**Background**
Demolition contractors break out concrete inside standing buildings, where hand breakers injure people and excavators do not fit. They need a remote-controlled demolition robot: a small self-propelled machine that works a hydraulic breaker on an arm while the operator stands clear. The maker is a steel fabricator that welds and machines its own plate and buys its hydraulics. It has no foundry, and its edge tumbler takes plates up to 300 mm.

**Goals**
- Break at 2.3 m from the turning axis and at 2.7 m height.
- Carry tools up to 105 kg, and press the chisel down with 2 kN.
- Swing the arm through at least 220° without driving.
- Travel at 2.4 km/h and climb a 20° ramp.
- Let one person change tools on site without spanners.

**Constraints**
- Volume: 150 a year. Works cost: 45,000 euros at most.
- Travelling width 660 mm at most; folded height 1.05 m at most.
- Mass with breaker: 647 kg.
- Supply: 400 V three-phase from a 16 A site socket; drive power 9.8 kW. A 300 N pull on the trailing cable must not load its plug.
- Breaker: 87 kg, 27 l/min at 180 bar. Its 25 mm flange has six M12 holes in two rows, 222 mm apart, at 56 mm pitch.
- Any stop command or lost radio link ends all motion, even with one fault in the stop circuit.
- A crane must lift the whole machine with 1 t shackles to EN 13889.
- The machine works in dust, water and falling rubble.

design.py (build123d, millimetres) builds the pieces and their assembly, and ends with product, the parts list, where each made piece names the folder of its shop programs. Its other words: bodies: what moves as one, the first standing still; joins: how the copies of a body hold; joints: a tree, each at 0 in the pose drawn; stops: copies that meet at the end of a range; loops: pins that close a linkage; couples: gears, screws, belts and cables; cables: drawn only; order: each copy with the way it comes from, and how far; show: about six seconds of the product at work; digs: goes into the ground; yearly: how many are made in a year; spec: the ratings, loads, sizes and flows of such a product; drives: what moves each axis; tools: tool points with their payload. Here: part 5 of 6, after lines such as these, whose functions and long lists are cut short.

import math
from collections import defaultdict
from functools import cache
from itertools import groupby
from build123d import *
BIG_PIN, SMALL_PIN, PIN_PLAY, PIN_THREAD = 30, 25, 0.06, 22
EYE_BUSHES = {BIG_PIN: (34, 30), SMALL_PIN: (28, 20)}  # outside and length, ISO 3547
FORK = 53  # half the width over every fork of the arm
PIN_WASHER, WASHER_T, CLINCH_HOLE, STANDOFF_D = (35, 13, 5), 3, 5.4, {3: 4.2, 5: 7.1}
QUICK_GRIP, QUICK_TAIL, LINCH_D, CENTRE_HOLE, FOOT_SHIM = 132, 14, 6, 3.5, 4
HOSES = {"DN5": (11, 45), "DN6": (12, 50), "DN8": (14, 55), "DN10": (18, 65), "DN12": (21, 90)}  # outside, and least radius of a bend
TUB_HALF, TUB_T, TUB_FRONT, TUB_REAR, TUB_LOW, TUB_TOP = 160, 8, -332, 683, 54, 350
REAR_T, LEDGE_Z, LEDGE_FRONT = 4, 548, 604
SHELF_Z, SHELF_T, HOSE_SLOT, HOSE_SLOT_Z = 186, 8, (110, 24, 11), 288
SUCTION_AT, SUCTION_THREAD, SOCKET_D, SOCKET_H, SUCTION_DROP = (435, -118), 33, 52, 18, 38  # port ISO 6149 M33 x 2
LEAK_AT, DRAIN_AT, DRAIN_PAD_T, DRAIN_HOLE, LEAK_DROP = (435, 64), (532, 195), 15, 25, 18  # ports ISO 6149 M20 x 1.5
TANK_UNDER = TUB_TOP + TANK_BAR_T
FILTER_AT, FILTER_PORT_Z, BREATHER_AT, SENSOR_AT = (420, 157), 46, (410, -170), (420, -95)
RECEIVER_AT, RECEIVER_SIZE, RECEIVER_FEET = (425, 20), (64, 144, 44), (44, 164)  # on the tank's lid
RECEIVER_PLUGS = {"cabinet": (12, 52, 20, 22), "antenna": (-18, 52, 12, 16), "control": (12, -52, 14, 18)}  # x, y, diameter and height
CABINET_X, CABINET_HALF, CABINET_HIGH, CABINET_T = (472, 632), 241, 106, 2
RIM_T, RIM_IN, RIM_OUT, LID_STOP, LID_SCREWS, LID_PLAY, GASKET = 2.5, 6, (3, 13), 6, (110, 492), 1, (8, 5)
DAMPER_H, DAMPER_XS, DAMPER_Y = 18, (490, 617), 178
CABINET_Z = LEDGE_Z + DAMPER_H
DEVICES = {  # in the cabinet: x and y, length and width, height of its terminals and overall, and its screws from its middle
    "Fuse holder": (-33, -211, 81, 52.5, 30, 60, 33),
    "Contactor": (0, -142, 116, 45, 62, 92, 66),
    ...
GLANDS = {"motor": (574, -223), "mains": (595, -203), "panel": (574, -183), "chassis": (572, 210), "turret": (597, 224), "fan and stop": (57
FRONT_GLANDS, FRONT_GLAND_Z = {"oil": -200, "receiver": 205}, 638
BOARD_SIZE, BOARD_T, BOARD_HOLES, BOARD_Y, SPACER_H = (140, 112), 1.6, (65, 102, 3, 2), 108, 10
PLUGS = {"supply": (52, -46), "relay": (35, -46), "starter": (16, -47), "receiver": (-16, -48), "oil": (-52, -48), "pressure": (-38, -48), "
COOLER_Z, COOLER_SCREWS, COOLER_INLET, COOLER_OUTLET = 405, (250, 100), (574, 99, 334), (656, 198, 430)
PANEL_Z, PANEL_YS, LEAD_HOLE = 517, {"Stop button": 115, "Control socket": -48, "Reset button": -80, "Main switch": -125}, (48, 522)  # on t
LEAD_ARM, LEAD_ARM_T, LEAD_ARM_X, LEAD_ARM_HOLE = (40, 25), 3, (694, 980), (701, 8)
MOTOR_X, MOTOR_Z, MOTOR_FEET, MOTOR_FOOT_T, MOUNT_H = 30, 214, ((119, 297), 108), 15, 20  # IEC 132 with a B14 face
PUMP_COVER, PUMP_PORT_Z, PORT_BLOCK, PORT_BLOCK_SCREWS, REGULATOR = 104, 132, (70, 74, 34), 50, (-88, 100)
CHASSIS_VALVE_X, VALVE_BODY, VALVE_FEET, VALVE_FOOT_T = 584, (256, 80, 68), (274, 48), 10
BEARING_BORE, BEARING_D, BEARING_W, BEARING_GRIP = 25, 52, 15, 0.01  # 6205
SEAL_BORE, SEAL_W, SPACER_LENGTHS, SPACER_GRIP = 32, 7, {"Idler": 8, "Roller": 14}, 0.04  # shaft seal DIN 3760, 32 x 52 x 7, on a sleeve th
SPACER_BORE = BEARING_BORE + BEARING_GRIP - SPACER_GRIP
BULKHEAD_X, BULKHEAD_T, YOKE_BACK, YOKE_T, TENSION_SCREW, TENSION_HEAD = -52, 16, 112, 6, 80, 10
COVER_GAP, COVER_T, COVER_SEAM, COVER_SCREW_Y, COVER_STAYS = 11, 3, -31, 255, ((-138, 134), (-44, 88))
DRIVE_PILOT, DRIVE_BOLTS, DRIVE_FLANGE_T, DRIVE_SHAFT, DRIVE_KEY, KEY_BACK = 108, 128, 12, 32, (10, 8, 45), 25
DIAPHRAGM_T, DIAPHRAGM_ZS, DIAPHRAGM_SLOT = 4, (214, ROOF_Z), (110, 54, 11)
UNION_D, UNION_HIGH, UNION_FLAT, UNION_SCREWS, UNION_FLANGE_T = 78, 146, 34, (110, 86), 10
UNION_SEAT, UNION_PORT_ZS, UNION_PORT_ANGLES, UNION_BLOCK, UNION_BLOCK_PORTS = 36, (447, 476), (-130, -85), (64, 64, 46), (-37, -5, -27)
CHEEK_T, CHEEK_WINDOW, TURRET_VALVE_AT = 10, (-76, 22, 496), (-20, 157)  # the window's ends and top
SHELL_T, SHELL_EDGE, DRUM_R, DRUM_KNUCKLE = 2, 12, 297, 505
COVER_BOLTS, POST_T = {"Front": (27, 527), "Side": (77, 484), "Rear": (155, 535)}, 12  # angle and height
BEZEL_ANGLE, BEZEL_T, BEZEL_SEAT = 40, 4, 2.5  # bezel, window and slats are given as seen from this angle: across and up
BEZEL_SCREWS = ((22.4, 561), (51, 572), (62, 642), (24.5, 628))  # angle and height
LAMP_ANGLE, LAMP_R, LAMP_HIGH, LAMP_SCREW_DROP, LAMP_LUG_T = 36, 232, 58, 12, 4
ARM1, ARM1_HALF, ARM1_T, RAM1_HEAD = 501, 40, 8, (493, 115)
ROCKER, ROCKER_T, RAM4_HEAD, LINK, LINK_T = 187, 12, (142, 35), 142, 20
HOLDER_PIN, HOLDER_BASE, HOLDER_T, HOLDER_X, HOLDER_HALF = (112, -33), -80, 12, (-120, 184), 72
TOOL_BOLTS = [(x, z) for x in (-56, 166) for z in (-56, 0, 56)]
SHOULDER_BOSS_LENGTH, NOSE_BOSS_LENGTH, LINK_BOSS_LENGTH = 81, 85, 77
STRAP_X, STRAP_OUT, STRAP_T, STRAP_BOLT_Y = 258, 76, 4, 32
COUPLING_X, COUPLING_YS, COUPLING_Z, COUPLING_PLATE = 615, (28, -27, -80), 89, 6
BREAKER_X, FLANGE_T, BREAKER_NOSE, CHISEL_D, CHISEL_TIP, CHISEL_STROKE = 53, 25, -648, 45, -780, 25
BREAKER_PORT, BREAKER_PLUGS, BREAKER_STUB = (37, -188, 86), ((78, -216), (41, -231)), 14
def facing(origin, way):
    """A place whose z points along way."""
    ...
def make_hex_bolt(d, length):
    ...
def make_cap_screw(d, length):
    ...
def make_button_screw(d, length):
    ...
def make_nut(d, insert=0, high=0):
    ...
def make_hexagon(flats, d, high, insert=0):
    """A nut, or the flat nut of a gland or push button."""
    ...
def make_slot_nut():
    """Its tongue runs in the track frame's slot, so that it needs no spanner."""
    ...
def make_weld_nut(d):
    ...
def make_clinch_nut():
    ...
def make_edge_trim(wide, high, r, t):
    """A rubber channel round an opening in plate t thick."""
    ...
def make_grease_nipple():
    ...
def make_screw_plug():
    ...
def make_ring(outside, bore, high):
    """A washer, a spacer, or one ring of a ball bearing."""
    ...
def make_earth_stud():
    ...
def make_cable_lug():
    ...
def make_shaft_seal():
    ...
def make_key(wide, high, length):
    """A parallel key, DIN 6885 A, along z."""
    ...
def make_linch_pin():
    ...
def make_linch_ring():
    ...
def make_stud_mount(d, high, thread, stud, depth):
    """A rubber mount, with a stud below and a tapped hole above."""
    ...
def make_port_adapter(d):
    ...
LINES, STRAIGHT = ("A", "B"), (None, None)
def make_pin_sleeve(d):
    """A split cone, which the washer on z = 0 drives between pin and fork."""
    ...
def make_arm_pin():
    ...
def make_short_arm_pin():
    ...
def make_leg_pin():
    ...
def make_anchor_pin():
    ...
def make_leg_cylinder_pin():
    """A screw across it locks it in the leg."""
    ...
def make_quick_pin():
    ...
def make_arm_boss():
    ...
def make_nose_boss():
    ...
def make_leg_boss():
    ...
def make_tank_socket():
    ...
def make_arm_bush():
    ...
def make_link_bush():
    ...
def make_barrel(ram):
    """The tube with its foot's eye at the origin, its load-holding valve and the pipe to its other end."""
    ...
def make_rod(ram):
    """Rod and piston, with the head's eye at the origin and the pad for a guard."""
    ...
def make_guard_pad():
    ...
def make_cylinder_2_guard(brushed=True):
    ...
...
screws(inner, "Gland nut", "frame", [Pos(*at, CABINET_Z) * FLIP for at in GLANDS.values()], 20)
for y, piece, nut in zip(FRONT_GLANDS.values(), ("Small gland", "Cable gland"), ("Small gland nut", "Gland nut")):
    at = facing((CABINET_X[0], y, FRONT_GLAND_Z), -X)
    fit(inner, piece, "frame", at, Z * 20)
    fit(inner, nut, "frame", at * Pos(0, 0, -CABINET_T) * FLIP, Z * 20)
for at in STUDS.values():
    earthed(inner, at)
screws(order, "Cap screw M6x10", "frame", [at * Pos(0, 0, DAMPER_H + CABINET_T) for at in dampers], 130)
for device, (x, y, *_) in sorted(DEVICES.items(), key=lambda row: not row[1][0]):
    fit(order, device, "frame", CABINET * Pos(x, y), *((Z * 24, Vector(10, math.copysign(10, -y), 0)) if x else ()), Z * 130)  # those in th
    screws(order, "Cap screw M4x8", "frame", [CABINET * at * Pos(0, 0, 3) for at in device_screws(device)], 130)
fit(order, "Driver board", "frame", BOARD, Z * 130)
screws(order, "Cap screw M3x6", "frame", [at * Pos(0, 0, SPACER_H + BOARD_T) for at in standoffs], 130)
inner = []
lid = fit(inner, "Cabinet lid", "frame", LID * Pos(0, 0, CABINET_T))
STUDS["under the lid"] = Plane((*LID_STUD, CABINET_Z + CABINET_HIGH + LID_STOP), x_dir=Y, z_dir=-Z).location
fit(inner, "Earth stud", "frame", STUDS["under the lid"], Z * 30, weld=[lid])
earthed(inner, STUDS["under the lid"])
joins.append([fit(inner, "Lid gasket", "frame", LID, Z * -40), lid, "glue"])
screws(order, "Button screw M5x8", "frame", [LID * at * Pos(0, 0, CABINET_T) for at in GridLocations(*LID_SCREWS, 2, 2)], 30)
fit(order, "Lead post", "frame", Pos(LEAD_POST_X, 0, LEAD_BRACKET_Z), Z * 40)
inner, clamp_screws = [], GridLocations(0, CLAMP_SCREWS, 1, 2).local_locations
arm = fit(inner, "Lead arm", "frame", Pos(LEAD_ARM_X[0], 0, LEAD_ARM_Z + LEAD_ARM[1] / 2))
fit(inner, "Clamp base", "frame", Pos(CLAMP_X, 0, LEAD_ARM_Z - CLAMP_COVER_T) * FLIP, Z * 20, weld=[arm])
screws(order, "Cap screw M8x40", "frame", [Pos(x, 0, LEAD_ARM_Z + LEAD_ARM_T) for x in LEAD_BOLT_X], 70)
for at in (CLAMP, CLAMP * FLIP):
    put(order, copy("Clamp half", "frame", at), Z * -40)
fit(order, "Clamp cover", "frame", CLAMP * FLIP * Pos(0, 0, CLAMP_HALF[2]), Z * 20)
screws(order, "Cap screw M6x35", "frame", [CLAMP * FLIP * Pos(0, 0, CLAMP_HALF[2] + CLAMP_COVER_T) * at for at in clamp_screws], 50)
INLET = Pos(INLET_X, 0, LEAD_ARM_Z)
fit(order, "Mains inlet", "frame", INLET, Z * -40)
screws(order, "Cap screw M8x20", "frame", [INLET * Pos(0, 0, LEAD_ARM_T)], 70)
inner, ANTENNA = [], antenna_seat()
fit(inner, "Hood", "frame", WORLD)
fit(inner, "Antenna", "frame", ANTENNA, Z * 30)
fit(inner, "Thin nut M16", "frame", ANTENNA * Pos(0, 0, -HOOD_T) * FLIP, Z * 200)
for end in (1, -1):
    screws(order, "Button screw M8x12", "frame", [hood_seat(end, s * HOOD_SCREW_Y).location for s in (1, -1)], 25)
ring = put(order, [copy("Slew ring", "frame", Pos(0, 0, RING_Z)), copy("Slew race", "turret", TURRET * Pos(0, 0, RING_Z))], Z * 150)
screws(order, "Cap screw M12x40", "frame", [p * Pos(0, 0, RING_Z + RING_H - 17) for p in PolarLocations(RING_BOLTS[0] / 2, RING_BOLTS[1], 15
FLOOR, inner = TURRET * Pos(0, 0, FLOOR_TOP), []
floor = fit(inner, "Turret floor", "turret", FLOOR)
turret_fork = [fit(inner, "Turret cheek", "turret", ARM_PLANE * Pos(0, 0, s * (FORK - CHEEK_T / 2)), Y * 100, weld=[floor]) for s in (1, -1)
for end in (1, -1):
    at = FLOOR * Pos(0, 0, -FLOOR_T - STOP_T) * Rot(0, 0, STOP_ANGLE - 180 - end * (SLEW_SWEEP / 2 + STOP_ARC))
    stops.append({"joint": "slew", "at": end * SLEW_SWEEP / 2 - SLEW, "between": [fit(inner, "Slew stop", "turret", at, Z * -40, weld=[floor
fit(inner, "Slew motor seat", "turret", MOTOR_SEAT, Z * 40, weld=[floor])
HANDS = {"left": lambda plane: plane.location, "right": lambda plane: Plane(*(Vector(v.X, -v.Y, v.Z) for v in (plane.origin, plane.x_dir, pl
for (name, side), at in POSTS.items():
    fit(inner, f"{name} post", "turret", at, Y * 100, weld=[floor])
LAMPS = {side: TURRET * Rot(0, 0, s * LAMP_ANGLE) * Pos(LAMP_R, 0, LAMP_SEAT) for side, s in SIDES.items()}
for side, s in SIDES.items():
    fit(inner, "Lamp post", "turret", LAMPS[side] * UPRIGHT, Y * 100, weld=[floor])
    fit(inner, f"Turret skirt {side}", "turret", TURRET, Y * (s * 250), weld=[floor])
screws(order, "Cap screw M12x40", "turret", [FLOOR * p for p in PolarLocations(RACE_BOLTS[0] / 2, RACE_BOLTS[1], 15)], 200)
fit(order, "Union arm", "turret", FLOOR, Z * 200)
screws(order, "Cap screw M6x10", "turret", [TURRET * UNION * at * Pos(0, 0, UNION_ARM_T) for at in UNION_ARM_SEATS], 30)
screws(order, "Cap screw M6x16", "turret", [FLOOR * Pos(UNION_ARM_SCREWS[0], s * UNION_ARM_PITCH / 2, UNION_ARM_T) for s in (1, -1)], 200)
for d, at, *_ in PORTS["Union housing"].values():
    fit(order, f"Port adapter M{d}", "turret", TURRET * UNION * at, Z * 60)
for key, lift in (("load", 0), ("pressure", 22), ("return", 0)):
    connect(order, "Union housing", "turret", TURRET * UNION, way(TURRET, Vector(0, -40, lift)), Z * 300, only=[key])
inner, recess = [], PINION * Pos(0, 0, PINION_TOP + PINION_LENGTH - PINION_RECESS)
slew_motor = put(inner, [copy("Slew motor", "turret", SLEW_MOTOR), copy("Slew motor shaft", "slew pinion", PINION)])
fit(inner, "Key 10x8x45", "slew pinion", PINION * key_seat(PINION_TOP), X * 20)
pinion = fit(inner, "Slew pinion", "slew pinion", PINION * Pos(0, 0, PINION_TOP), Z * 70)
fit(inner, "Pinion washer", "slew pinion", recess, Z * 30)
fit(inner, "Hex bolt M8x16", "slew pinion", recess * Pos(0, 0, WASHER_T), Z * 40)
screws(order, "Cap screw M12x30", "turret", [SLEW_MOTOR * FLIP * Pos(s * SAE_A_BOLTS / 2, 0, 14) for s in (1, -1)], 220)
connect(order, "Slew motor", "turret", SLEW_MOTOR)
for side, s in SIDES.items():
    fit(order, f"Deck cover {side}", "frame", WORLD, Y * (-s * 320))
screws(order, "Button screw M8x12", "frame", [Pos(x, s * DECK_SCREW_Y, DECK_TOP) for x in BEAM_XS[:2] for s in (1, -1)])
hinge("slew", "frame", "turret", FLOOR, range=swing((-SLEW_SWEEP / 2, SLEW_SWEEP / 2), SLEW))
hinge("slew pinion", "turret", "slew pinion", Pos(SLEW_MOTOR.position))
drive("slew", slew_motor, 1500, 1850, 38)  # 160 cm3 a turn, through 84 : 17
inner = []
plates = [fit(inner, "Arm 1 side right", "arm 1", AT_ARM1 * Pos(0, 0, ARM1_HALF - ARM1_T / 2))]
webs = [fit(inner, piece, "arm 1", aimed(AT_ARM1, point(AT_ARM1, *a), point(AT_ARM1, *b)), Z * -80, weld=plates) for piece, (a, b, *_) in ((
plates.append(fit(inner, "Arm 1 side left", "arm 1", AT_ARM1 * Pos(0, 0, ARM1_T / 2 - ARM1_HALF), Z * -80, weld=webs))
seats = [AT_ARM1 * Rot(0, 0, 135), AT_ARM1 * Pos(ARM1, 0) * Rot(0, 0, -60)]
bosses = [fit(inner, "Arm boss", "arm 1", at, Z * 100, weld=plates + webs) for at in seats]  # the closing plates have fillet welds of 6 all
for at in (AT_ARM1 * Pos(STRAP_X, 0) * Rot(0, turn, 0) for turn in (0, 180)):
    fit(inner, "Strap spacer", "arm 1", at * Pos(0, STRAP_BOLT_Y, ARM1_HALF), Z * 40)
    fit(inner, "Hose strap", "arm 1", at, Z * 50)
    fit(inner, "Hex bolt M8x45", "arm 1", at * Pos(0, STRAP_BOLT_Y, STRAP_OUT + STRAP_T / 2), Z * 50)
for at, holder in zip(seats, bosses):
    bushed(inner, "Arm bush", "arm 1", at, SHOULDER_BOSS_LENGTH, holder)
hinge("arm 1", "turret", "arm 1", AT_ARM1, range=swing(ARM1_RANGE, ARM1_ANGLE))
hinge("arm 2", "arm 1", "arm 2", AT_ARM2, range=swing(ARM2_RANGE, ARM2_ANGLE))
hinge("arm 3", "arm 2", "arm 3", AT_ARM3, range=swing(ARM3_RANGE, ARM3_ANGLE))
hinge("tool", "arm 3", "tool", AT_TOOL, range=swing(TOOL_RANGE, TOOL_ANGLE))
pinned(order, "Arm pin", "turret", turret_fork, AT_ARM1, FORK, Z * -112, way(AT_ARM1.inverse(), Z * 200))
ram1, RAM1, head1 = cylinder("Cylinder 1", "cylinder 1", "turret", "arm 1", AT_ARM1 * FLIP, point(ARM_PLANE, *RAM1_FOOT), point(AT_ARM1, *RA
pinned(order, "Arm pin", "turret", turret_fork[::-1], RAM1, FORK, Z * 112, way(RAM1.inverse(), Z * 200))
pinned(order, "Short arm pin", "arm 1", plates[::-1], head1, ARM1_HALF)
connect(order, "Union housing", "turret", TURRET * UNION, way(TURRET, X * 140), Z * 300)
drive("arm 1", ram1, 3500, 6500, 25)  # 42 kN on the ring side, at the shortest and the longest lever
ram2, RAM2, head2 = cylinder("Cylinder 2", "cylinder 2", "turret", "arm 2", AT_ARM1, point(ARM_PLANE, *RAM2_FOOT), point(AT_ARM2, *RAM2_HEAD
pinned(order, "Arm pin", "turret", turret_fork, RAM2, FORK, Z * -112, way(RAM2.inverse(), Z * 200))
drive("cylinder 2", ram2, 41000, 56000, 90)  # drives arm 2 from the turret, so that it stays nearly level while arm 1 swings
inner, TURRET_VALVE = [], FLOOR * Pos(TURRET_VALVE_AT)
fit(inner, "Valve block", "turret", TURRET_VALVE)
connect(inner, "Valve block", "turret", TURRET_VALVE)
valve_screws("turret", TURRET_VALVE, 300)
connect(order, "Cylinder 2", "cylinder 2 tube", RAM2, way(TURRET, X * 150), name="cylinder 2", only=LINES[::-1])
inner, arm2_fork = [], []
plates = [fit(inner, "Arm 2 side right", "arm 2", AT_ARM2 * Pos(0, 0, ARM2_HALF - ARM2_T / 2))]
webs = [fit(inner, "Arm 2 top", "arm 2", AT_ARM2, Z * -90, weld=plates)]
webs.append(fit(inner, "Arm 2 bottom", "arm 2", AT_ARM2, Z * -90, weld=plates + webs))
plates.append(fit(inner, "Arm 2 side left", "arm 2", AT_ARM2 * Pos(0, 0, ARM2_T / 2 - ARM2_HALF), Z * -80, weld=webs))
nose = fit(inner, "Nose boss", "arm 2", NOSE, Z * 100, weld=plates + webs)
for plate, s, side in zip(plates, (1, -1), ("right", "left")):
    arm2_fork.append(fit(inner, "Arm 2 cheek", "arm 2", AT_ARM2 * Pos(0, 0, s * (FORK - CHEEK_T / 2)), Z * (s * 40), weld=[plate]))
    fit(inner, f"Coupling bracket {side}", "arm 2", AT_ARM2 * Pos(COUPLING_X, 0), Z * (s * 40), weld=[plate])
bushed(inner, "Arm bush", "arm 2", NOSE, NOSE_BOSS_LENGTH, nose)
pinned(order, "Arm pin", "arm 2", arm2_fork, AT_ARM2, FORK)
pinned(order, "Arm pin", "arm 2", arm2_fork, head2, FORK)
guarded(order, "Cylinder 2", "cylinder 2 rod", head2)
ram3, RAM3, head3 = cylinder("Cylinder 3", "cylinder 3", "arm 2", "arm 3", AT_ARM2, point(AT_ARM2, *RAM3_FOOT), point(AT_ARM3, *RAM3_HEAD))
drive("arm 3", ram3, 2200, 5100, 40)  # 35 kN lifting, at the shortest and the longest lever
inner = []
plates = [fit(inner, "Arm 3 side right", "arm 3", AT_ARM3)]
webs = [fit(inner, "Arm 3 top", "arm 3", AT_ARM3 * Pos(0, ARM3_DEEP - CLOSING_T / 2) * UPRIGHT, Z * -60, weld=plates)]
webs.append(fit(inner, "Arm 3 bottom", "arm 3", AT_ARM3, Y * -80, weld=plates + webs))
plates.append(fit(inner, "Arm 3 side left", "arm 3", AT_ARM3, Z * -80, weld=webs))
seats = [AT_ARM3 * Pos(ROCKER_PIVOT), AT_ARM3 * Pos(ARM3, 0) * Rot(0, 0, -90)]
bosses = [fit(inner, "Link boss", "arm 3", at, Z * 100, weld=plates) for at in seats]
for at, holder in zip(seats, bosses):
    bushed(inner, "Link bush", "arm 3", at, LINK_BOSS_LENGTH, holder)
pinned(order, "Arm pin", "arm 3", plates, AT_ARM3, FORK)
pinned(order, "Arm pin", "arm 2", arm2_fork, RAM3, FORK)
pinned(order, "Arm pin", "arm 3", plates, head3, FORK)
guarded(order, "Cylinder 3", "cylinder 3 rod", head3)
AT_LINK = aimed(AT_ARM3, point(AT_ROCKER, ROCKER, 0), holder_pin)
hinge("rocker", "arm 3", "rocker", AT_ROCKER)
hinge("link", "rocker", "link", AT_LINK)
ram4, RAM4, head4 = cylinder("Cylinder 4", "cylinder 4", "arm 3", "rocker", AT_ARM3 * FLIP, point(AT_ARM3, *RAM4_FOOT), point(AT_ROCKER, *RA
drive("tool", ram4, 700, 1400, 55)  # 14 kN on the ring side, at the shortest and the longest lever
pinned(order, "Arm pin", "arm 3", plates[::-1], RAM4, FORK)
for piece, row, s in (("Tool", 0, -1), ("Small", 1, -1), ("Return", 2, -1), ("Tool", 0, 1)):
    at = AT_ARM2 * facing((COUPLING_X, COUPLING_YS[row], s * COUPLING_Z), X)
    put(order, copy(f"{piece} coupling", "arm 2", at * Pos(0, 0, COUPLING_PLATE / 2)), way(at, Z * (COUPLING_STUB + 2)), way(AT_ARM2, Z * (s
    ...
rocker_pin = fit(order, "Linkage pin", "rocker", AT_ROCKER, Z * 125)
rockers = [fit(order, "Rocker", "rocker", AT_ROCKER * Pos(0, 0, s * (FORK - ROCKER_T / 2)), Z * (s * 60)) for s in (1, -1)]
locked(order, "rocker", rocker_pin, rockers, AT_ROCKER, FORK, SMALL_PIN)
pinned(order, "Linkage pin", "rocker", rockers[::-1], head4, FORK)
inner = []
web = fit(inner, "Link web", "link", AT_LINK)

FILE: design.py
seats = [AT_LINK * Rot(0, 0, -90), AT_LINK * Pos(LINK, 0) * Rot(0, 0, 90)]
bosses = [fit(inner, "Link boss", "link", at, Z * 100, weld=[web]) for at in seats]
for at, holder in zip(seats, bosses):
    bushed(inner, "Link bush", "link", at, LINK_BOSS_LENGTH, holder)
group(order, "link", inner, way(AT_TOOL, X * 150))
pinned(order, "Linkage pin", "rocker", rockers, AT_LINK, FORK)
guarded(order, "Cylinder 4", "cylinder 4 rod", head4)
inner, BREAKER = [], AT_TOOL * Rot(-90, 0, 0)
plate = fit(inner, "Holder plate", "tool", BREAKER * Pos(0, 0, HOLDER_BASE))
for s in (1, -1):
    lug = fit(inner, "Holder lug", "tool", AT_TOOL * Pos(0, 0, s * (FORK - ROCKER_T / 2)), Y * 60, weld=[plate])
    for at in ((0, 0), HOLDER_PIN):
        fit(inner, "Holder collar", "tool", AT_TOOL * Pos(*at, s * (FORK + QUICK_GRIP / 2) / 2), Z * (s * 30), weld=[lug])
breaker = put(inner, [copy("Breaker", "tool", BREAKER), copy("Chisel", "chisel", BREAKER * Pos(BREAKER_X, 0))], way(BREAKER, Z * -100))
screws(inner, "Hex bolt M12x55", "tool", [BREAKER * Pos(x, y, HOLDER_BASE) for x, y in TOOL_BOLTS], 120)
for row, s in ((TOOL_BOLTS[:3], -1), (TOOL_BOLTS[3:], 1)):
    screws(inner, "Lock nut M12", "tool", [BREAKER * Pos(x, y, HOLDER_BASE - HOLDER_T - FLANGE_T) * FLIP for x, y in row], 19, way(BREAKER, X * (s * 90)))
for s in (1, -1):
    hose_end(inner, ("breaker", s), "tool", BREAKER * Pos(BREAKER_PORT[0], s * BREAKER_PORT[2], BREAKER_PORT[1] + BREAKER_STUB))
    screws(inner, "Screw plug", "tool", [BREAKER * facing((x, s * (BREAKER_PORT[2] + 15), z), Y * s) for x, z in BREAKER_PLUGS], 20)
group(order, "tool", inner, way(BREAKER, Z * -150))
for at in ((0, 0), HOLDER_PIN):
    quick_pinned(order, "tool", AT_TOOL * Pos(at) * Rot(0, 0, 90) * FLIP)
joints.append({"name": "chisel", "type": "slide", "on": "tool", "moves": "chisel", "at": point(STANCE * BREAKER, BREAKER_X, 0, BREAKER_NOSE), "axis": way(BREAKER, -Z), "range": [0, CHISEL_STROKE]})
drives.append({"joint": "chisel", "by": breaker, "rated": 2000, "peak": 8000, "speed": 1250})  # the breaker's piston strikes the chisel, and the feed pushes it back

# ---- work lights and turret covers
for side, s in SIDES.items():
    fit(order, "Work light", "turret", LAMPS[side], Z * 60)
    fit(order, "Hex bolt M8x16", "turret", LAMPS[side] * facing((0, POST_T / 2 + LAMP_LUG_T, -LAMP_SCREW_DROP), Y), Z * 20)
    inner = []
    fit(inner, f"Turret cover {side}", "turret", TURRET)
    fit(inner, f"Lamp grille {side}", "turret", TURRET, Vector(40, s * 40, 0))
    for at in BEZEL_SCREWS:
        face = TURRET * HANDS[side](drum_seat(*at))
        fit(inner, "Button screw M5x12", "turret", face * Pos(0, 0, BEZEL_SEAT), Z * 20)
        fit(inner, "Lock nut M5", "turret", face * Pos(0, 0, -SHELL_T - 0.03) * FLIP, Z * 15)
    group(order, f"{side} turret cover", inner, way(TURRET, Y * (s * 40)), Z * 320)
    for name in COVER_BOLTS:
        fit(order, "Hex bolt M8x12", "turret", TURRET * HANDS[side](cover_seat(name)), Z * 20)


# Supplies:  400 V 3~ 16 A from the mains inlet by the main switch and the fuses to the contactor, the phase relay and the power supply.
#            Earth from the lead to a stud of its own in the cabinet; straps go from studs to the lid and past the dampers to the chassis; the motor lead earths the motor.
#            24 V 10 A from the power supply to the receiver, the safety relay and the driver board, which has a fuse for each group and makes 5 V 0.1 A for its processor.
#            The valve coils and the contactor's coil get their 24 V by two separate stop paths, each through one contact of the safety relay and one of the receiver.
#            Oil at 180 bar, 27 l/min from the pump's port block to both valve blocks; their returns meet in the rotary union, and go on by the cooler and the filter.
#            Each block reports its load to a shuttle valve, which passes the higher one to the pump's regulator; the pump's leak oil has its own hose to the tank.
#            Pressure, return, sensing and the turret harness cross the slew joint in the rotary union and its slip ring.
#            The motor draws 14 A while breaking at 140 bar, and would draw 19 A at 9.8 kW: the board reads the current transducer,
#            and throttles the valves to keep the mean at 16 A. The pump can ask 60 Nm at the most; the peak of 160 is the motor's pull-out torque.
#            The contactor's coil: the board, on a start command from the control box, and only while phase order, oil level and temperature are right.
#            24 valve coils, 0.33 A each: the board's protected, pulsed switches, with the current of each section read back, by the chassis harness and the turret harness.
#            Work lights, 1.3 A: the board, by the turret harness. Cooler fan, 2.5 A: the board, by its own lead.
#            Oil sensor and pressure sensor: the board's protected analogue inputs. Receiver: the board's serial port; it has the antenna on the hood, or the control cable's socket.
#            Cylinders and oil motors: one valve section each, by two hoses; the pressure in either hose lifts a motor's brake.
# Stops:     a stop on the control box, or a lost link, opens the receiver's two contacts; they close again on the control box's start, so nobody walks up to the machine.
#            The stop button on the machine opens the safety relay, which closes only on the reset button beside it, in series with the contactor's mirror contact.
#            Either way both paths open, and either path alone stops all motion. The board watches both, and the valves' rails behind their diodes:
#            a rail that stays live forbids the next start. Closing the paths starts nothing; the motor waits for a new start command.
cables, FREE = [], [None]  # FREE stands between two runs where a hose crosses a joint
SUCTION_HOSE, WHIP, SLEEVE = 35, 16, 36  # suction DN25: 0.9 m/s
MAINS_LEAD, MOTOR_LEAD, HARNESS, WIRE, CORE, COAX = 14, 12, 10, 5, 4, 3
TIGHT = 3.1  # diameters' radius, where room is short


def on(body, frame, *corners, signs=(1, 1, 1)):
    return [(body, Vector(point(STANCE * frame, *(sign * size for sign, size in zip(signs, corner))))) for corner in corners]


def chassis(*corners, side=-1):
    return on("frame", WORLD, *corners, signs=(1, -side, 1))


def turret(*corners):
    return on("turret", TURRET, *corners)


def arm_1(*corners):
    return on("arm 1", AT_ARM1, *corners)


def arm_2(*corners):
    return on("arm 2", AT_ARM2, *corners)


def start(name, reach=1):
    """The straight run out of a hose end."""
    return on(*tips[name], (0, 0, 0), (0, 0, reach))


def finish(name, reach=1):
    return start(name, reach)[::-1]


def bent(corners, radius):
    """The places and directions along a line of corners, each rounded to the radius, or as wide as there is room."""
    legs = [b - a for (_, a), (_, b) in zip(corners, corners[1:])]
    wanted = [0, *(radius * math.tan(math.radians(a.get_angle(b)) / 2) for a, b in zip(legs, legs[1:])), 0]
    room = [leg.length / max(leg.length, a + b) for leg, a, b in zip(legs, wanted, wanted[1:])]
    cuts = [0, *(cut * min(shares) for cut, *shares in zip(wanted[1:], room, room[1:])), 0]
    for (first, a), (second, b), leg, near, far in zip(corners, corners[1:], legs, cuts, cuts[1:]):
        along = leg.normalized()
        if near + far < leg.length - 2:
            yield from ((first, a + along * near, along), (second, b - along * far, along))
        else:
            yield second if near else first, a + leg * (near / (near + far or 1)), along


def cable(d, *runs, finish="black rubber", sweep=TIGHT):
    stretches = [list(corners) for fixed, corners in groupby((corner for run in runs for corner in run), bool) if fixed]
    cables.append({"d": d, "finish": finish, "through": [[body, tuple(at), tuple(along)] for corners in stretches for body, at, along in bent(corners, sweep * d)]})


def hose(size, *runs):
    d, least = HOSES[size]
    cable(d, *runs, sweep=2 * least / d)


# ---- oil lines in the chassis; the big ones lie in the upper corners beside the motor
VALVE, SPINDLE = "Chassis valve block", "Union spindle"
(ox, oy), suction_z = SUCTION_AT, TANK_UNDER - SOCKET_H - SUCTION_DROP
cable(SUCTION_HOSE, chassis((ox - 25, oy, suction_z), (300, oy - 6, suction_z - 2), (-40, oy - 6, suction_z - 2)), on("frame", PUMP, (-90, 0, 50), (-90, 0, PUMP_PORT_Z - 18)))
hose("DN10", start(("Port block", "turret"), 29), finish((SPINDLE, "pressure"), 22))
hose("DN10", start(("Port block", "chassis"), 39), chassis((1, 126, 268), (375, 130, 265)), finish((VALVE, "pressure"), 63))
hose("DN12", start((VALVE, "return"), 43), chassis((402, -79, 332), (201, -82, 326)), finish((SPINDLE, "chassis"), 40))
hose("DN12", start((SPINDLE, "cooler"), 40), chassis((224, 118, 313), (373, 116, 321)), finish(("Oil cooler", "inlet"), 33))
hose("DN12", start(("Oil cooler", "outlet"), 168), finish(("Return filter", "inlet")))
hose("DN8", start(("Pump", "leak"), 53), chassis((-30, 96, 334), (71, 104, 337), (250, 82, 337)), finish(("Leak oil elbow", "inlet"), 16))
hose("DN5", start(("Shuttle valve", "turret"), 20), finish((SPINDLE, "load"), 20))
hose("DN5", start(("Shuttle valve", "chassis"), 28), chassis((-71, 115, 324), (120, 124, 332), (300, 105, 329), (425, 83, 307)), finish((VALVE, "load"), 30))
FORWARD_WAYS = {"A": ((456, 137, 224), (-128, 138, 246), (-216, 95, 270), (-293, 47, 293)), "B": ((441, 145, 267), (-125, 143, 257), (-206, 84, 284), (-282, 27, 292))}
LEG_WAYS = {  # through the slot, down between the lugs, where the slack hangs, and over the leg's boss; a hose is longest with the leg down
    "A": ((37, 291, -94), (26, 277, -22), (38, 122, -9), (138, 124, -15), (179, 229, -15), (205, 234, -15)),
    "B": ((17, 294, -102), (5, 272, 6), (20, 119, 16), (136, 126, 15), (179, 229, 15), (205, 234, 15)),
}

for side, s in SIDES.items():
    inner_port, outer_port = LINES[::s]
    hose("DN6", start((VALVE, (("track", side), "A")), 70), finish((f"{side} track", inner_port), 20))
    hose("DN6", start((VALVE, (("track", side), "B")), 104), finish((f"{side} track", outer_port), 30))
    for end in BRACKETS:
        ram, away = f"{end} {side} outrigger cylinder", round(Vector(way(HINGES[end, side].inverse(), way(BRACKETS[end], Z))).Z)
        for line, ram_port in zip(LINES, LINES[::-away]):
            valve = start((VALVE, ((end, side), line)), 28) + chassis(*FORWARD_WAYS[line], side=s) if end == "front" else start((VALVE, ((end, side), line)), 10)
            hose("DN5", valve, on("frame", HINGES[end, side], *LEG_WAYS[line][end == "front" :], signs=(1, 1, away)), FREE, finish((ram, ram_port), 53))

# ---- oil lines on the turret and the arm; the left side is z < 0 in a link's plane
VALVE, HOUSING = "Valve block", "Union housing"
hose("DN10", start((HOUSING, "pressure"), 44), turret((205, -109, 441), (220, 19, 434)), finish((VALVE, "pressure"), 56))
hose("DN10", start((HOUSING, "return"), 39), turret((205, -105, 469), (220, 20, 463)), finish((VALVE, "return"), 54))
hose("DN5", start((HOUSING, "load"), 42), turret((168, -76, 430), (148, 31, 429)), finish((VALVE, "load"), 43))
hose("DN5", start((VALVE, ("slew", "A")), 24), turret((-226, 52, 459), (-225, -67, 458)), finish(("Slew motor", "A"), 33))
hose("DN5", start((VALVE, ("slew", "B")), 35), turret((-195, 74, 516), (-239, 29, 473), (-234, -68, 480)), finish(("Slew motor", "B"), 35))
hose("DN8", start((VALVE, ("cylinder 1", "A")), 36), turret((-133, 146, 596)), FREE, on("cylinder 1 tube", RAM1, (168, -45, 35)), finish(("cylinder 1", "A"), 36))
hose("DN8", start((VALVE, ("cylinder 1", "B")), 46), turret((-147, 170, 620)), FREE, on("cylinder 1 tube", RAM1, (164, -52, -1)), finish(("cylinder 1", "B"), 33))
hose("DN6", start((VALVE, ("cylinder 2", "A")), 10), turret((-16, 92, 523)), FREE, finish(("cylinder 2", "B")))
hose("DN6", start((VALVE, ("cylinder 2", "B")), 40), turret((-32, 79, 558)), FREE, finish(("cylinder 2", "A")))

# Up the arm, the hoses slide through the straps; their slack lies in a bow under the turret's covers, and lasts to the longest reach
SLEEVES = {-1: (((350, 32, -68), (370, 32, -69)), ((150, -6, -91), (188, -11, -88))), 1: (((350, 42, 66), (370, 39, 67)), ((130, -12, 93), (170, -8, 90)))}  # on arm 1 and on arm 2


def sleeved(s, y=0, z=0):
    """A line through one side's sleeve at the elbow, so far from its middle."""
    below, beyond = ([(a, b + y, c + s * z) for a, b, c in corners] for corners in SLEEVES[s])
    return [*arm_1(*below), *FREE, *arm_2(*beyond)]


def strapped(y, z):
    return arm_1((STRAP_X - 14, y, z), (STRAP_X + 14, y, z))


for s, start_y, y in ((-1, 57, 12), (-1, 20, -12), (1, 57, 0)):
    cable(SLEEVE, arm_1((STRAP_X + 17, start_y, s * 60)), sleeved(s, y), finish="black fabric")
hose("DN10", start((VALVE, ("tool", "A")), 37), turret((-2, 112, 626)), FREE, strapped(64, -63), sleeved(-1, 17, 4), arm_2((270, 2, -90)), finish(("coupling", "Tool", -1), 12))
hose("DN8", start((VALVE, ("tool", "B")), 48), turret((1, 154, 622)), FREE, strapped(47, -65), sleeved(-1, 0, 5), arm_2((280, -18, -90)), finish(("coupling", "Small", -1), 40))
hose("DN10", start((VALVE, "tool return"), 43), turret((60, 123, 621)), FREE, strapped(16, -64), sleeved(-1, -17, 6), arm_2((280, -38, -90)), finish(("coupling", "Return", -1), 40))
hose("DN6", start((VALVE, ("cylinder 3", "A")), 27), turret((-27, 112, 597)), FREE, strapped(18, -47), sleeved(-1, -2, -8)[:4], arm_2((185, -18, -81), (234, -38, -62), (275, -43, -29)), FREE, finish(("cylinder 3", "B")))
hose("DN6", start((VALVE, ("cylinder 3", "B")), 52), turret((-23, 140, 605)), FREE, strapped(4, -47), sleeved(-1, -16, -9)[:4], arm_2((179, -32, -79), (219, -44, -69), (243, -41, 16), (293, -43, 15)), FREE, finish(("cylinder 3", "A")))
hose("DN10", start((HOUSING, "breaker"), 53), turret((68, -86, 596)), FREE, strapped(57, 64), sleeved(1, 0, 6), arm_2((330, 14, 116)), finish(("coupling", "Tool", 1), 70))
CYLINDER_4_WAYS = {  # round the cheeks' tails to the right side, so that they never cross the arm's back; then along the top of arm 2
    "A": (((-181, 216, 503), (-185, 102, 452), (-232, 36, 430), (-234, -64, 434), (-151, -76, 472), (-57, -61, 514), (-53, -62, 558)), ((330, 10, 64), (440, 31, 58), (520, 62, 45), (580, 56, 18), (750, 50, 16), (783, 46, 16))),
    "B": (((-120, 246, 538), (-185, 175, 505), (-202, 92, 466), (-243, 31, 445), (-240, -69, 446), (-147, -90, 478), (-37, -75, 521), (-41, -91, 560)), ((320, 24, 66), (400, 44, 60), (460, 64, 44), (560, 56, 2), (750, 50, -14), (783, 46, -16))),
}
for (line, (below, above)), ram_port, y in zip(CYLINDER_4_WAYS.items(), LINES[::-1], (-7, 7)):
    hose("DN6", start((VALVE, ("cylinder 4", line)), 45), turret(*below), FREE, strapped(57 + y, 50.5), sleeved(1, y, -9), arm_2(*above), FREE, finish(("cylinder 4", ram_port), 111))
breaker_end = lambda s: finish(("breaker", s), 195)
for s in (-1, 1):
    cable(WHIP, start(("coupling", "plug", s), 102), on("arm 3", AT_ARM3, (296, 222, s * COUPLING_Z)), breaker_end(-s), sweep=20)


# ---- mains, motor lead and harnesses
def gland(name, inside, outside, across=0):
    """A cable's run down through a gland of the cabinet, between two heights."""
    x, y = GLANDS[name]
    return chassis((x, y + across, inside), (x, y + across, outside))


def terminal(device, x, y, rise):
    """The run up from a terminal on a unit's step, or on the board."""
    x0, y0, _, _, z, *_ = DEVICES.get(device) or (0, BOARD_Y, *BOARD_SIZE, SPACER_H + BOARD_T)
    return on("frame", CABINET * Pos(x0, y0), (x, y, z), (x, y, rise))


def panel(name, deep, *more):
    """The run from the back of a part in the rear plate."""
    return chassis(*((TUB_REAR - back, PANEL_YS[name], PANEL_Z) for back in (deep, *more)))


def front_gland(name, outside, inside):
    return chassis(*((x, FRONT_GLANDS[name], FRONT_GLAND_Z) for x in (outside, inside)))


def plug(name, rise):
    x, y, _, high = RECEIVER_PLUGS[name]
    return on("frame", RECEIVER * Pos(x, y, RECEIVER_SIZE[2] + high), (0, 0, 0), (0, 0, rise))


def lug(at, reach):
    return on("frame", at, (16, 0, 3.2), (16 + reach, 0, 3.2))


starter, (lx, _, lz), (hy, hz), switch_y = DEVICES["Contactor"][1] - DEVICES["Contactor"][3] / 2, point(INLET, 0, 0), LEAD_HOLE, PANEL_YS["Main switch"]
top, stripped = lz + LEAD_ARM[1] + 8, CABINET_Z + 28
coil = chassis((lx + 22, 22, lz - 38), (lx + 62, 64, lz - 38), (953, 30, 627), (899, -19, top), (792, -15, top), (791, -9, top + 88), (881, 0, top + 88), (880, 14, top), (764, 35, top + 8), (759, hy, hz), (618, hy, hz))
cable(MAINS_LEAD, coil, chassis((615, -21, 505), (620, switch_y + 22, 504)), finish="red plastic")
cable(MAINS_LEAD, chassis((620, switch_y - 22, 506)), gland("mains", stripped, 506)[::-1], finish="red plastic")
cable(WIRE + 1, gland("mains", stripped, 618), terminal("Fuse holder", 33, 9, 50)[::-1])
cable(MOTOR_LEAD, chassis((GLANDS["motor"][0] - 20, starter, 650)), gland("motor", 650, 420), chassis((581, -40, 420), (581, -40, 341), (MOTOR_X + 314, -40, 341)))
cable(HARNESS, terminal("Driver board", *PLUGS["chassis"], 68), gland("chassis", 636, 400), chassis((577, 90, 380), (583, 9, 345), (603, 4, 290), (605, 4, SHELF_Z + VALVE_BODY[2])), finish="grey rubber")
cable(HARNESS, terminal("Driver board", *PLUGS["turret"], 60), gland("turret", 628, 445), chassis((572, 46, 446), (576, 17, 335), (430, 30, 340), (370, 62, 340), (290, 62, 338), (130, 0, 340), (70, 0, 329)), on("frame", UNION, ((sum(UNION_BLOCK_PORTS[:2]) + UNION_BLOCK[0]) / 2, 0, -18)), finish="grey rubber")
cable(HARNESS, on("turret", TURRET * Rot(0, 0, 96), (UNION_D / 2, 0, 441)), turret((-12, TURRET_VALVE_AT[1] - VALVE_BODY[1] / 2, 441)), finish="grey rubber")
cable(HARNESS, plug("cabinet", 37), chassis((429, 140, 669), (415, 205, 640)), front_gland("receiver", 440, 514)[1:], terminal("Terminal strip", -4, -6, 36.5)[1:], finish="grey rubber")
cable(WIRE, terminal("Driver board", *PLUGS["fan"], 44), gland("fan and stop", 612, 465, 3), chassis((571, 20, 465), (571, 20, COOLER_Z), (590, 20, COOLER_Z)))
cable(WIRE, terminal("Safety relay", 42, 0, 96), gland("fan and stop", 664, PANEL_Z, -3), panel("Stop button", 44, 70)[::-1])
cable(WIRE, terminal("Safety relay", 48, -6, 101), chassis((612, -148, 665)), gland("panel", 664, 530, 3), panel("Reset button", 44, 96)[::-1])
cable(WIRE, plug("control", 18), chassis((464, -62, 646), (464, -56, 557), (584, -48, 557)), panel("Control socket", 24, 99)[::-1])
cable(WIRE, terminal("Driver board", *PLUGS["pressure"], 98), chassis((502, -153, 668), (532, -186, 643)), gland("panel", 630, 445, -3), chassis((569, -100, 445), (569, -90, 343), (-110, -84, 341), (-180, -70, 286), (-180, -20, 286)))
cable(WIRE, terminal("Driver board", *PLUGS["oil"], 88), chassis((502, -169, 655)), front_gland("oil", 430, 498)[::-1], chassis((*SENSOR_AT, FRONT_GLAND_Z), (*SENSOR_AT, LEDGE_Z + 30)))
cable(COAX, on("frame", ANTENNA, (0, 0, -12), (0, 0, -26)), chassis((454, 172, 685), (452, -13, 687), (449, -13, 648), (448, 40, 645), (408, 44, 649)), plug("antenna", 24)[::-1])  # its loop lets the hood come off before the plug is pulled
WIRES = (
    (("Fuse holder", -33, 18), ("Contactor", -55, -14), 84),
    (("Contactor", -55, 14), ("Current transducer", -55, 0), 78),
    (("Contactor", -48, 4), ("Phase relay", -42, 0), 80),
    (("Contactor", 50, 12), ("Power supply", 50, -18), 88),
    (("Contactor", 44, 4), ("Phase relay", 42, 0), 80),
    (("Contactor", 38, 4), ("Driver board", *PLUGS["starter"]), 106),
    (("Current transducer", 38, 8), ("Driver board", PLUGS["starter"][0] + 5, PLUGS["starter"][1]), 99),
    (("Power supply", 56, 26), ("Driver board", *PLUGS["supply"]), 90),
    (("Power supply", 50, 14), ("Safety relay", 54, -5), 82),
    (("Safety relay", 46, 8), ("Driver board", PLUGS["supply"][0] - 5, PLUGS["supply"][1]), 74),
    (("Safety relay", -38, -5), ("Contactor", -38, 18), 90),
    (("Power supply", -57, 18), ("Terminal strip", -22, -18), 82),
    (("Safety relay", -46, 3), ("Terminal strip", -16, -14), 74),
    (("Terminal strip", 18, -10), ("Driver board", *PLUGS["relay"]), 54),
    (("Terminal strip", 18, -19), ("Driver board", *PLUGS["receiver"]), 46),
)
for first, second, rise in WIRES:
    cable(CORE, terminal(*first, rise), terminal(*second, rise)[::-1], finish="blue plastic")
EARTH = "yellow plastic"
cable(CORE, gland("mains", stripped, 652, -5), lug(STUDS["supply"], 16)[::-1], finish=EARTH)
cable(CORE, lug(STUDS["lid"], 14), chassis((620, 20, 650), (620, 20, 675)), lug(STUDS["under the lid"], 40)[::-1], finish=EARTH)  # long enough to lay the lid aside
cable(CORE, lug(STUDS["outside"], 14), lug(BOND, 16)[::-1], finish=EARTH)
lamp, valve_front = lambda side: on("turret", LAMPS[side], (-55, 0, LAMP_HIGH / 2), (-29, 0, LAMP_HIGH / 2)), TURRET_VALVE_AT[0] + VALVE_BODY[0] / 2
cable(WIRE, turret((valve_front, 140, 480), (128, 140, 480), (124, 106, 560)), lamp("left"))
cable(WIRE, turret((valve_front, 132, 466), (126, 130, 464), (128, 96, 425), (128, -92, 425), (126, -92, 560)), lamp("right"))

if __name__ == "__main__":
    assembly = Compound(children=[
        *[at * make_chassis_side() for at in places["Chassis side"]],  # Chassis side
        *[at * make_weld_nut(10) for at in places["Weld nut M10"]],  # Weld nut M10
        *[at * make_eye_pad() for at in places["Eye pad"]],  # Eye pad
        *[at * make_tray_rail() for at in places["Tray rail"]],  # Tray rail
        *[at * make_weld_nut(12) for at in places["Weld nut M12"]],  # Weld nut M12
        *[at * make_chassis_nose() for at in places["Chassis nose"]],  # Chassis nose
        *[at * make_chassis_tail() for at in places["Chassis tail"]],  # Chassis tail
        *[at * make_valve_shelf() for at in places["Valve shelf"]],  # Valve shelf
        *[at * make_ring_deck() for at in places["Ring deck"]],  # Ring deck
        *[at * make_slew_stop() for at in places["Slew stop"]],  # Slew stop
        *[at * make_deck_beam() for at in places["Deck beam"]],  # Deck beam
        *[at * make_tank_bar() for at in places["Tank bar"]],  # Tank bar
        *[at * make_track_stub() for at in places["Track stub"]],  # Track stub
        *[at * make_track_frame() for at in places["Track frame"]],  # Track frame
        *[at * make_bulkhead() for at in places["Bulkhead"]],  # Bulkhead
        *[at * make_frame_tie() for at in places["Frame tie"]],  # Frame tie
        *[at * make_valance() for at in places["Valance"]],  # Valance
        *[at * make_housing_rear() for at in places["Housing rear"]],  # Housing rear
        *[at * make_weld_nut(6) for at in places["Weld nut M6"]],  # Weld nut M6
        *[at * make_earth_stud() for at in places["Earth stud"]],  # Earth stud
        *[at * make_housing_front() for at in places["Housing front"]],  # Housing front
        *[at * make_housing_side_left() for at in places["Housing side left"]],  # Housing side left
        *[at * make_housing_corner() for at in places["Housing corner"]],  # Housing corner
        *[at * make_rear_hood_post() for at in places["Rear hood post"]],  # Rear hood post
        *[at * make_housing_side_right() for at in places["Housing side right"]],  # Housing side right
        *[at * make_lead_bracket() for at in places["Lead bracket"]],  # Lead bracket
        *[at * make_weld_nut(8) for at in places["Weld nut M8"]],  # Weld nut M8
        *[at * make_outrigger_web() for at in places["Outrigger web"]],  # Outrigger web
        *[at * make_outrigger_lug() for at in places["Outrigger lug"]],  # Outrigger lug
        *[at * make_leg_boss() for at in places["Leg boss"]],  # Leg boss
        *[at * make_outrigger_diaphragm() for at in places["Outrigger diaphragm"]],  # Outrigger diaphragm
        *[at * make_outrigger_face() for at in places["Outrigger face"]],  # Outrigger face
        *[at * make_outrigger_roof() for at in places["Outrigger roof"]],  # Outrigger roof
        *[at * make_lashing_bridge() for at in places["Lashing bridge"]],  # Lashing bridge
        *[at * make_rear_lifting_eye() for at in places["Rear lifting eye"]],  # Rear lifting eye
        *[at * make_edge_trim(*HOSE_SLOT, TUB_T) for at in places["Slot trim"]],  # Slot trim
        *[at * make_edge_trim(*DIAPHRAGM_SLOT, DIAPHRAGM_T) for at in places["Diaphragm trim"]],  # Diaphragm trim
        *[at * make_valve_hatch() for at in places["Valve hatch"]],  # Valve hatch
        *[at * make_button_screw(6, 10) for at in places["Button screw M6x10"]],  # Button screw M6x10
        *[at * make_track_motor() for at in places["Track motor"]],  # Track motor
        *[at * make_track_motor_shaft() for at in places["Track motor shaft"]],  # Track motor shaft
        *[at * make_track_motor_valve() for at in places["Track motor valve"]],  # Track motor valve
        *[at * make_cap_screw(8, 30) for at in places["Cap screw M8x30"]],  # Cap screw M8x30
        *[at * make_cap_screw(10, 30) for at in places["Cap screw M10x30"]],  # Cap screw M10x30
        *[at * make_key(*DRIVE_KEY) for at in places["Key 10x8x45"]],  # Key 10x8x45
        *[at * make_sprocket_hub() for at in places["Sprocket hub"]],  # Sprocket hub
        *[at * make_sprocket() for at in places["Sprocket"]],  # Sprocket
        *[at * make_hub_plate() for at in places["Hub plate"]],  # Hub plate
        *[at * make_ring(19.5, 13, 2) for at in places["Lock washer"]],  # Lock washer
        *[at * make_hex_bolt(12, 25) for at in places["Hex bolt M12x25"]],  # Hex bolt M12x25
        *[at * make_hex_bolt(16, TENSION_SCREW) for at in places["Hex bolt M16x80"]],  # Hex bolt M16x80
        *[at * make_nut(16, high=8) for at in places["Thin nut M16"]],  # Thin nut M16
        *[at * make_idler() for at in places["Idler"]],  # Idler
        *[at * make_axle() for at in places["Axle"]],  # Axle
        *[at * make_ring(33.6, BEARING_BORE, BEARING_W) for at in places["Bearing inner ring"]],  # Bearing inner ring
        *[at * make_ring(BEARING_D, 33.7, BEARING_W) for at in places["Bearing outer ring"]],  # Bearing outer ring
        *[at * make_shaft_seal() for at in places["Shaft seal"]],  # Shaft seal
        *[at * make_ring(SEAL_BORE, SPACER_BORE, SPACER_LENGTHS["Idler"]) for at in places["Idler spacer"]],  # Idler spacer
        *[at * make_yoke_bar() for at in places["Yoke bar"]],  # Yoke bar
        *[at * make_yoke_arm() for at in places["Yoke arm"]],  # Yoke arm
        *[at * make_ring(24, 13, 2.5) for at in places["Washer M12"]],  # Washer M12
        *[at * make_slot_nut() for at in places["Slot nut"]],  # Slot nut
        *[at * make_hex_bolt(12, 100) for at in places["Hex bolt M12x100"]],  # Hex bolt M12x100
        *[at * make_roller() for at in places["Roller"]],  # Roller
        *[at * make_ring(SEAL_BORE, SPACER_BORE, SPACER_LENGTHS["Roller"]) for at in places["Roller spacer"]],  # Roller spacer
        *[at * make_idler_cover_left() for at in places["Idler cover left"]],  # Idler cover left
        *[at * make_button_screw(5, 10) for at in places["Button screw M5x10"]],  # Button screw M5x10
        *[at * make_track_cover_left() for at in places["Track cover left"]],  # Track cover left
        *[at * make_ring(14, 6.4, COVER_GAP) for at in places["Cover spacer"]],  # Cover spacer
        *[at * make_button_screw(6, 20) for at in places["Button screw M6x20"]],  # Button screw M6x20
        *[at * make_lifting_eye() for at in places["Lifting eye"]],  # Lifting eye
        *[at * make_rubber_track() for at in places["Rubber track"]],  # Rubber track
        *[at * make_idler_cover_right() for at in places["Idler cover right"]],  # Idler cover right
        *[at * make_track_cover_right() for at in places["Track cover right"]],  # Track cover right
        *[at * make_link_bush() for at in places["Link bush"]],  # Link bush
        *[at * make_grease_nipple() for at in places["Grease nipple"]],  # Grease nipple
        *[at * make_barrel("Leg cylinder") for at in places["Leg cylinder tube"]],  # Leg cylinder tube
        *[at * make_rod("Leg cylinder") for at in places["Leg cylinder rod"]],  # Leg cylinder rod
        *[at * make_ring(EYE_BUSHES[SMALL_PIN][0], SMALL_PIN, EYE_BUSHES[SMALL_PIN][1]) for at in places["Eye bush 25"]],  # Eye bush 25
        *[at * make_ring(EYE_BUSHES[BIG_PIN][0], BIG_PIN, EYE_BUSHES[BIG_PIN][1]) for at in places["Eye bush 30"]],  # Eye bush 30
        *[at * make_anchor_pin() for at in places["Anchor pin"]],  # Anchor pin
        *[at * make_pin_sleeve(SMALL_PIN) for at in places["Pin sleeve 25"]],  # Pin sleeve 25
        *[at * make_pin_sleeve(BIG_PIN) for at in places["Pin sleeve 30"]],  # Pin sleeve 30
        *[at * make_ring(*PIN_WASHER) for at in places["Pin washer"]],  # Pin washer
        *[at * make_leg() for at in places["Leg"]],  # Leg
        *[at * make_leg_block() for at in places["Leg block"]],  # Leg block
        *[at * make_leg_collar() for at in places["Leg collar"]],  # Leg collar
        *[at * make_leg_pin() for at in places["Leg pin"]],  # Leg pin
        *[at * make_leg_cylinder_pin() for at in places["Leg cylinder pin"]],  # Leg cylinder pin
        *[at * make_cap_screw(6, 50) for at in places["Cap screw M6x50"]],  # Cap screw M6x50
        *[at * make_foot() for at in places["Foot"]],  # Foot
        *[at * make_quick_pin() for at in places["Quick pin"]],  # Quick pin
        *[at * make_ring(38, SMALL_PIN, FOOT_SHIM) for at in places["Shim washer"]],  # Shim washer
        *[at * make_linch_pin() for at in places["Linch pin"]],  # Linch pin
        *[at * make_linch_ring() for at in places["Linch ring"]],  # Linch ring
        *[at * make_valve_block("Valve block") for at in places["Valve block"]],  # Valve block
        *[at * make_valve_block("Chassis valve block") for at in places["Chassis valve block"]],  # Chassis valve block
        *[at * make_cap_screw(8, 20) for at in places["Cap screw M8x20"]],  # Cap screw M8x20
        *[at * make_union_spindle() for at in places["Union spindle"]],  # Union spindle
        *[at * make_union_housing() for at in places["Union housing"]],  # Union housing
        *[at * make_port_adapter(14) for at in places["Port adapter M14"]],  # Port adapter M14
        *[at * make_port_adapter(20) for at in places["Port adapter M20"]],  # Port adapter M20
        *[at * make_cap_screw(8, 25) for at in places["Cap screw M8x25"]],  # Cap screw M8x25
        *[at * make_belly_tray() for at in places["Belly tray"]],  # Belly tray
        *[at * make_stud_mount(40, MOUNT_H, 8, 8, 12) for at in places["Motor mount"]],  # Motor mount
        *[at * make_electric_motor() for at in places["Electric motor"]],  # Electric motor
        *[at * make_motor_shaft() for at in places["Motor shaft"]],  # Motor shaft
        *[at * make_ring(23, 8.4, 4) for at in places["Foot washer"]],  # Foot washer
        *[at * make_hex_bolt(8, 30) for at in places["Hex bolt M8x30"]],  # Hex bolt M8x30
        *[at * make_jaw_coupling() for at in places["Jaw coupling"]],  # Jaw coupling
        *[at * make_bell_housing() for at in places["Bell housing"]],  # Bell housing

        *[at * make_hex_bolt(10, 30) for at in places["Hex bolt M10x30"]],  # Hex bolt M10x30
        *[at * make_pump() for at in places["Pump"]],  # Pump
        *[at * make_pump_shaft() for at in places["Pump shaft"]],  # Pump shaft
        *[at * make_port_block() for at in places["Port block"]],  # Port block
        *[at * make_cap_screw(8, 80) for at in places["Cap screw M8x80"]],  # Cap screw M8x80
        *[at * make_shuttle_valve() for at in places["Shuttle valve"]],  # Shuttle valve
        *[at * make_hex_bolt(8, 20) for at in places["Hex bolt M8x20"]],  # Hex bolt M8x20
        *[at * make_hex_bolt(8, 16) for at in places["Hex bolt M8x16"]],  # Hex bolt M8x16
        *[at * make_oil_cooler() for at in places["Oil cooler"]],  # Oil cooler
        *[at * make_stop_button() for at in places["Stop button"]],  # Stop button
        *[at * make_hexagon(28, 22, 6) for at in places["Ring nut"]],  # Ring nut
        *[at * make_reset_button() for at in places["Reset button"]],  # Reset button
        *[at * make_screw_in(22, 24, 20, 24) for at in places["Control socket"]],  # Control socket
        *[at * make_main_switch() for at in places["Main switch"]],  # Main switch
        *[at * make_switch_handle() for at in places["Switch handle"]],  # Switch handle
        *[at * make_ring(11, 6.4, 0.7) for at in places["Toothed washer"]],  # Toothed washer
        *[at * make_cable_lug() for at in places["Cable lug"]],  # Cable lug
        *[at * make_screw_in(22, 20, 20, 6, 14) for at in places["Cable gland"]],  # Cable gland
        *[at * make_hexagon(24, 20, 4) for at in places["Gland nut"]],  # Gland nut
        *[at * make_screw_in(14, 17, 12, 6, 6.5) for at in places["Small gland"]],  # Small gland
        *[at * make_hexagon(15, 12, 3) for at in places["Small gland nut"]],  # Small gland nut
        *[at * make_tank_floor() for at in places["Tank floor"]],  # Tank floor
        *[at * make_tank_wall() for at in places["Tank wall"]],  # Tank wall
        *[at * make_tank_lid() for at in places["Tank lid"]],  # Tank lid
        *[at * make_tank_socket() for at in places["Tank socket"]],  # Tank socket
        *[at * make_drain_pad() for at in places["Drain pad"]],  # Drain pad
        *[at * make_tank_elbow("Suction elbow", SUCTION_THREAD, SUCTION_DROP, 38, 70) for at in places["Suction elbow"]],  # Suction elbow
        *[at * make_tank_elbow("Leak oil elbow", 20, LEAK_DROP, 18, 60) for at in places["Leak oil elbow"]],  # Leak oil elbow
        *[at * make_screw_plug() for at in places["Screw plug"]],  # Screw plug
        *[at * make_screw_plug() for at in places["Drain plug"]],  # Drain plug
        *[at * make_front_hood_post() for at in places["Front hood post"]],  # Front hood post
        *[at * make_return_filter() for at in places["Return filter"]],  # Return filter
        *[at * make_cap_screw(6, 16) for at in places["Cap screw M6x16"]],  # Cap screw M6x16
        *[at * make_screw_in(44, 46, 20, 6) for at in places["Breather"]],  # Breather
        *[at * make_screw_in(20, 30, 20, 130) for at in places["Oil sensor"]],  # Oil sensor
        *[at * make_cap_screw(8, 12) for at in places["Cap screw M8x12"]],  # Cap screw M8x12
        *[at * make_stud_mount(20, DAMPER_H, 6, 10, 10) for at in places["Cabinet damper"]],  # Cabinet damper
        *[at * make_cabinet() for at in places["Cabinet"]],  # Cabinet
        *[at * make_cabinet_end() for at in places["Cabinet end"]],  # Cabinet end
        *[at * make_cabinet_rim() for at in places["Cabinet rim"]],  # Cabinet rim
        *[at * make_ring(STANDOFF_D[5], 5, LID_STOP) for at in places["Lid stop"]],  # Lid stop
        *[at * make_clinch_nut() for at in places["Clinch nut M4"]],  # Clinch nut M4
        *[at * make_ring(STANDOFF_D[3], 3, CABINET_T + SPACER_H) for at in places["Standoff"]],  # Standoff
        *[at * make_cap_screw(6, 10) for at in places["Cap screw M6x10"]],  # Cap screw M6x10
        *[at * make_nut(6) for at in places["Nut M6"]],  # Nut M6
        *[at * make_device("Contactor") for at in places["Contactor"]],  # Contactor
        *[at * make_device("Fuse holder") for at in places["Fuse holder"]],  # Fuse holder
        *[at * make_device("Current transducer") for at in places["Current transducer"]],  # Current transducer
        *[at * make_device("Phase relay") for at in places["Phase relay"]],  # Phase relay
        *[at * make_device("Terminal strip") for at in places["Terminal strip"]],  # Terminal strip
        *[at * make_cap_screw(4, 8) for at in places["Cap screw M4x8"]],  # Cap screw M4x8
        *[at * make_device("Power supply") for at in places["Power supply"]],  # Power supply
        *[at * make_device("Safety relay") for at in places["Safety relay"]],  # Safety relay
        *[at * make_radio_receiver() for at in places["Radio receiver"]],  # Radio receiver
        *[at * make_driver_board() for at in places["Driver board"]],  # Driver board
        *[at * make_cap_screw(3, 6) for at in places["Cap screw M3x6"]],  # Cap screw M3x6
        *[at * make_cabinet_lid() for at in places["Cabinet lid"]],  # Cabinet lid
        *[at * make_lid_gasket() for at in places["Lid gasket"]],  # Lid gasket
        *[at * make_button_screw(5, 8) for at in places["Button screw M5x8"]],  # Button screw M5x8
        *[at * make_lead_arm() for at in places["Lead arm"]],  # Lead arm
        *[at * make_lead_post() for at in places["Lead post"]],  # Lead post
        *[at * make_cap_screw(8, 40) for at in places["Cap screw M8x40"]],  # Cap screw M8x40
        *[at * make_clamp_half() for at in places["Clamp half"]],  # Clamp half
        *[at * make_clamp_base() for at in places["Clamp base"]],  # Clamp base
        *[at * make_clamp_cover() for at in places["Clamp cover"]],  # Clamp cover
        *[at * make_cap_screw(6, 35) for at in places["Cap screw M6x35"]],  # Cap screw M6x35
        *[at * make_mains_inlet() for at in places["Mains inlet"]],  # Mains inlet
        *[at * make_hood() for at in places["Hood"]],  # Hood
        *[at * make_antenna() for at in places["Antenna"]],  # Antenna
        *[at * make_button_screw(8, 12) for at in places["Button screw M8x12"]],  # Button screw M8x12
        *[at * make_slew_ring() for at in places["Slew ring"]],  # Slew ring
        *[at * make_slew_race() for at in places["Slew race"]],  # Slew race
        *[at * make_cap_screw(12, 35) for at in places["Cap screw M12x35"]],  # Cap screw M12x35
        *[at * make_cap_screw(12, 40) for at in places["Cap screw M12x40"]],  # Cap screw M12x40
        *[at * make_turret_floor() for at in places["Turret floor"]],  # Turret floor
        *[at * make_turret_cheek() for at in places["Turret cheek"]],  # Turret cheek
        *[at * make_slew_motor_seat() for at in places["Slew motor seat"]],  # Slew motor seat
        *[at * make_front_post() for at in places["Front post"]],  # Front post
        *[at * make_side_post() for at in places["Side post"]],  # Side post
        *[at * make_rear_post() for at in places["Rear post"]],  # Rear post
        *[at * make_lamp_post() for at in places["Lamp post"]],  # Lamp post
        *[at * make_turret_skirt_left() for at in places["Turret skirt left"]],  # Turret skirt left
        *[at * make_turret_skirt_right() for at in places["Turret skirt right"]],  # Turret skirt right
        *[at * make_union_arm() for at in places["Union arm"]],  # Union arm
        *[at * make_cap_screw(12, 30) for at in places["Cap screw M12x30"]],  # Cap screw M12x30
        *[at * make_slew_motor() for at in places["Slew motor"]],  # Slew motor
        *[at * make_slew_motor_shaft() for at in places["Slew motor shaft"]],  # Slew motor shaft
        *[at * make_slew_pinion() for at in places["Slew pinion"]],  # Slew pinion
        *[at * make_ring(40, 8.4, WASHER_T) for at in places["Pinion washer"]],  # Pinion washer
        *[at * make_deck_cover_left() for at in places["Deck cover left"]],  # Deck cover left
        *[at * make_deck_cover_right() for at in places["Deck cover right"]],  # Deck cover right
        *[at * make_arm_1_side_right() for at in places["Arm 1 side right"]],  # Arm 1 side right
        *[at * make_arm_1_side_left() for at in places["Arm 1 side left"]],  # Arm 1 side left
        *[at * make_arm_1_front() for at in places["Arm 1 front"]],  # Arm 1 front
        *[at * make_arm_1_back() for at in places["Arm 1 back"]],  # Arm 1 back
        *[at * make_arm_boss() for at in places["Arm boss"]],  # Arm boss
        *[at * make_hose_strap() for at in places["Hose strap"]],  # Hose strap
        *[at * make_ring(12, 8.4, STRAP_OUT - STRAP_T / 2 - ARM1_HALF) for at in places["Strap spacer"]],  # Strap spacer
        *[at * make_hex_bolt(8, 45) for at in places["Hex bolt M8x45"]],  # Hex bolt M8x45
        *[at * make_arm_bush() for at in places["Arm bush"]],  # Arm bush
        *[at * make_arm_pin() for at in places["Arm pin"]],  # Arm pin
        *[at * make_barrel("Cylinder 1") for at in places["Cylinder 1 tube"]],  # Cylinder 1 tube
        *[at * make_rod("Cylinder 1") for at in places["Cylinder 1 rod"]],  # Cylinder 1 rod
        *[at * make_short_arm_pin() for at in places["Short arm pin"]],  # Short arm pin
        *[at * make_barrel("Cylinder 2") for at in places["Cylinder 2 tube"]],  # Cylinder 2 tube
        *[at * make_rod("Cylinder 2") for at in places["Cylinder 2 rod"]],  # Cylinder 2 rod
        *[at * make_arm_2_side_right() for at in places["Arm 2 side right"]],  # Arm 2 side right
        *[at * make_arm_2_side_left() for at in places["Arm 2 side left"]],  # Arm 2 side left
        *[at * make_arm_2_top() for at in places["Arm 2 top"]],  # Arm 2 top
        *[at * make_arm_2_bottom() for at in places["Arm 2 bottom"]],  # Arm 2 bottom
        *[at * make_nose_boss() for at in places["Nose boss"]],  # Nose boss
        *[at * make_arm_2_cheek() for at in places["Arm 2 cheek"]],  # Arm 2 cheek
        *[at * make_coupling_bracket_right() for at in places["Coupling bracket right"]],  # Coupling bracket right
        *[at * make_coupling_bracket_left() for at in places["Coupling bracket left"]],  # Coupling bracket left
        *[at * make_cylinder_2_guard() for at in places["Cylinder 2 guard"]],  # Cylinder 2 guard
        *[at * make_guard_pad() for at in places["Guard pad"]],  # Guard pad
        *[at * make_button_screw(4, 4) for at in places["Button screw M4x4"]],  # Button screw M4x4
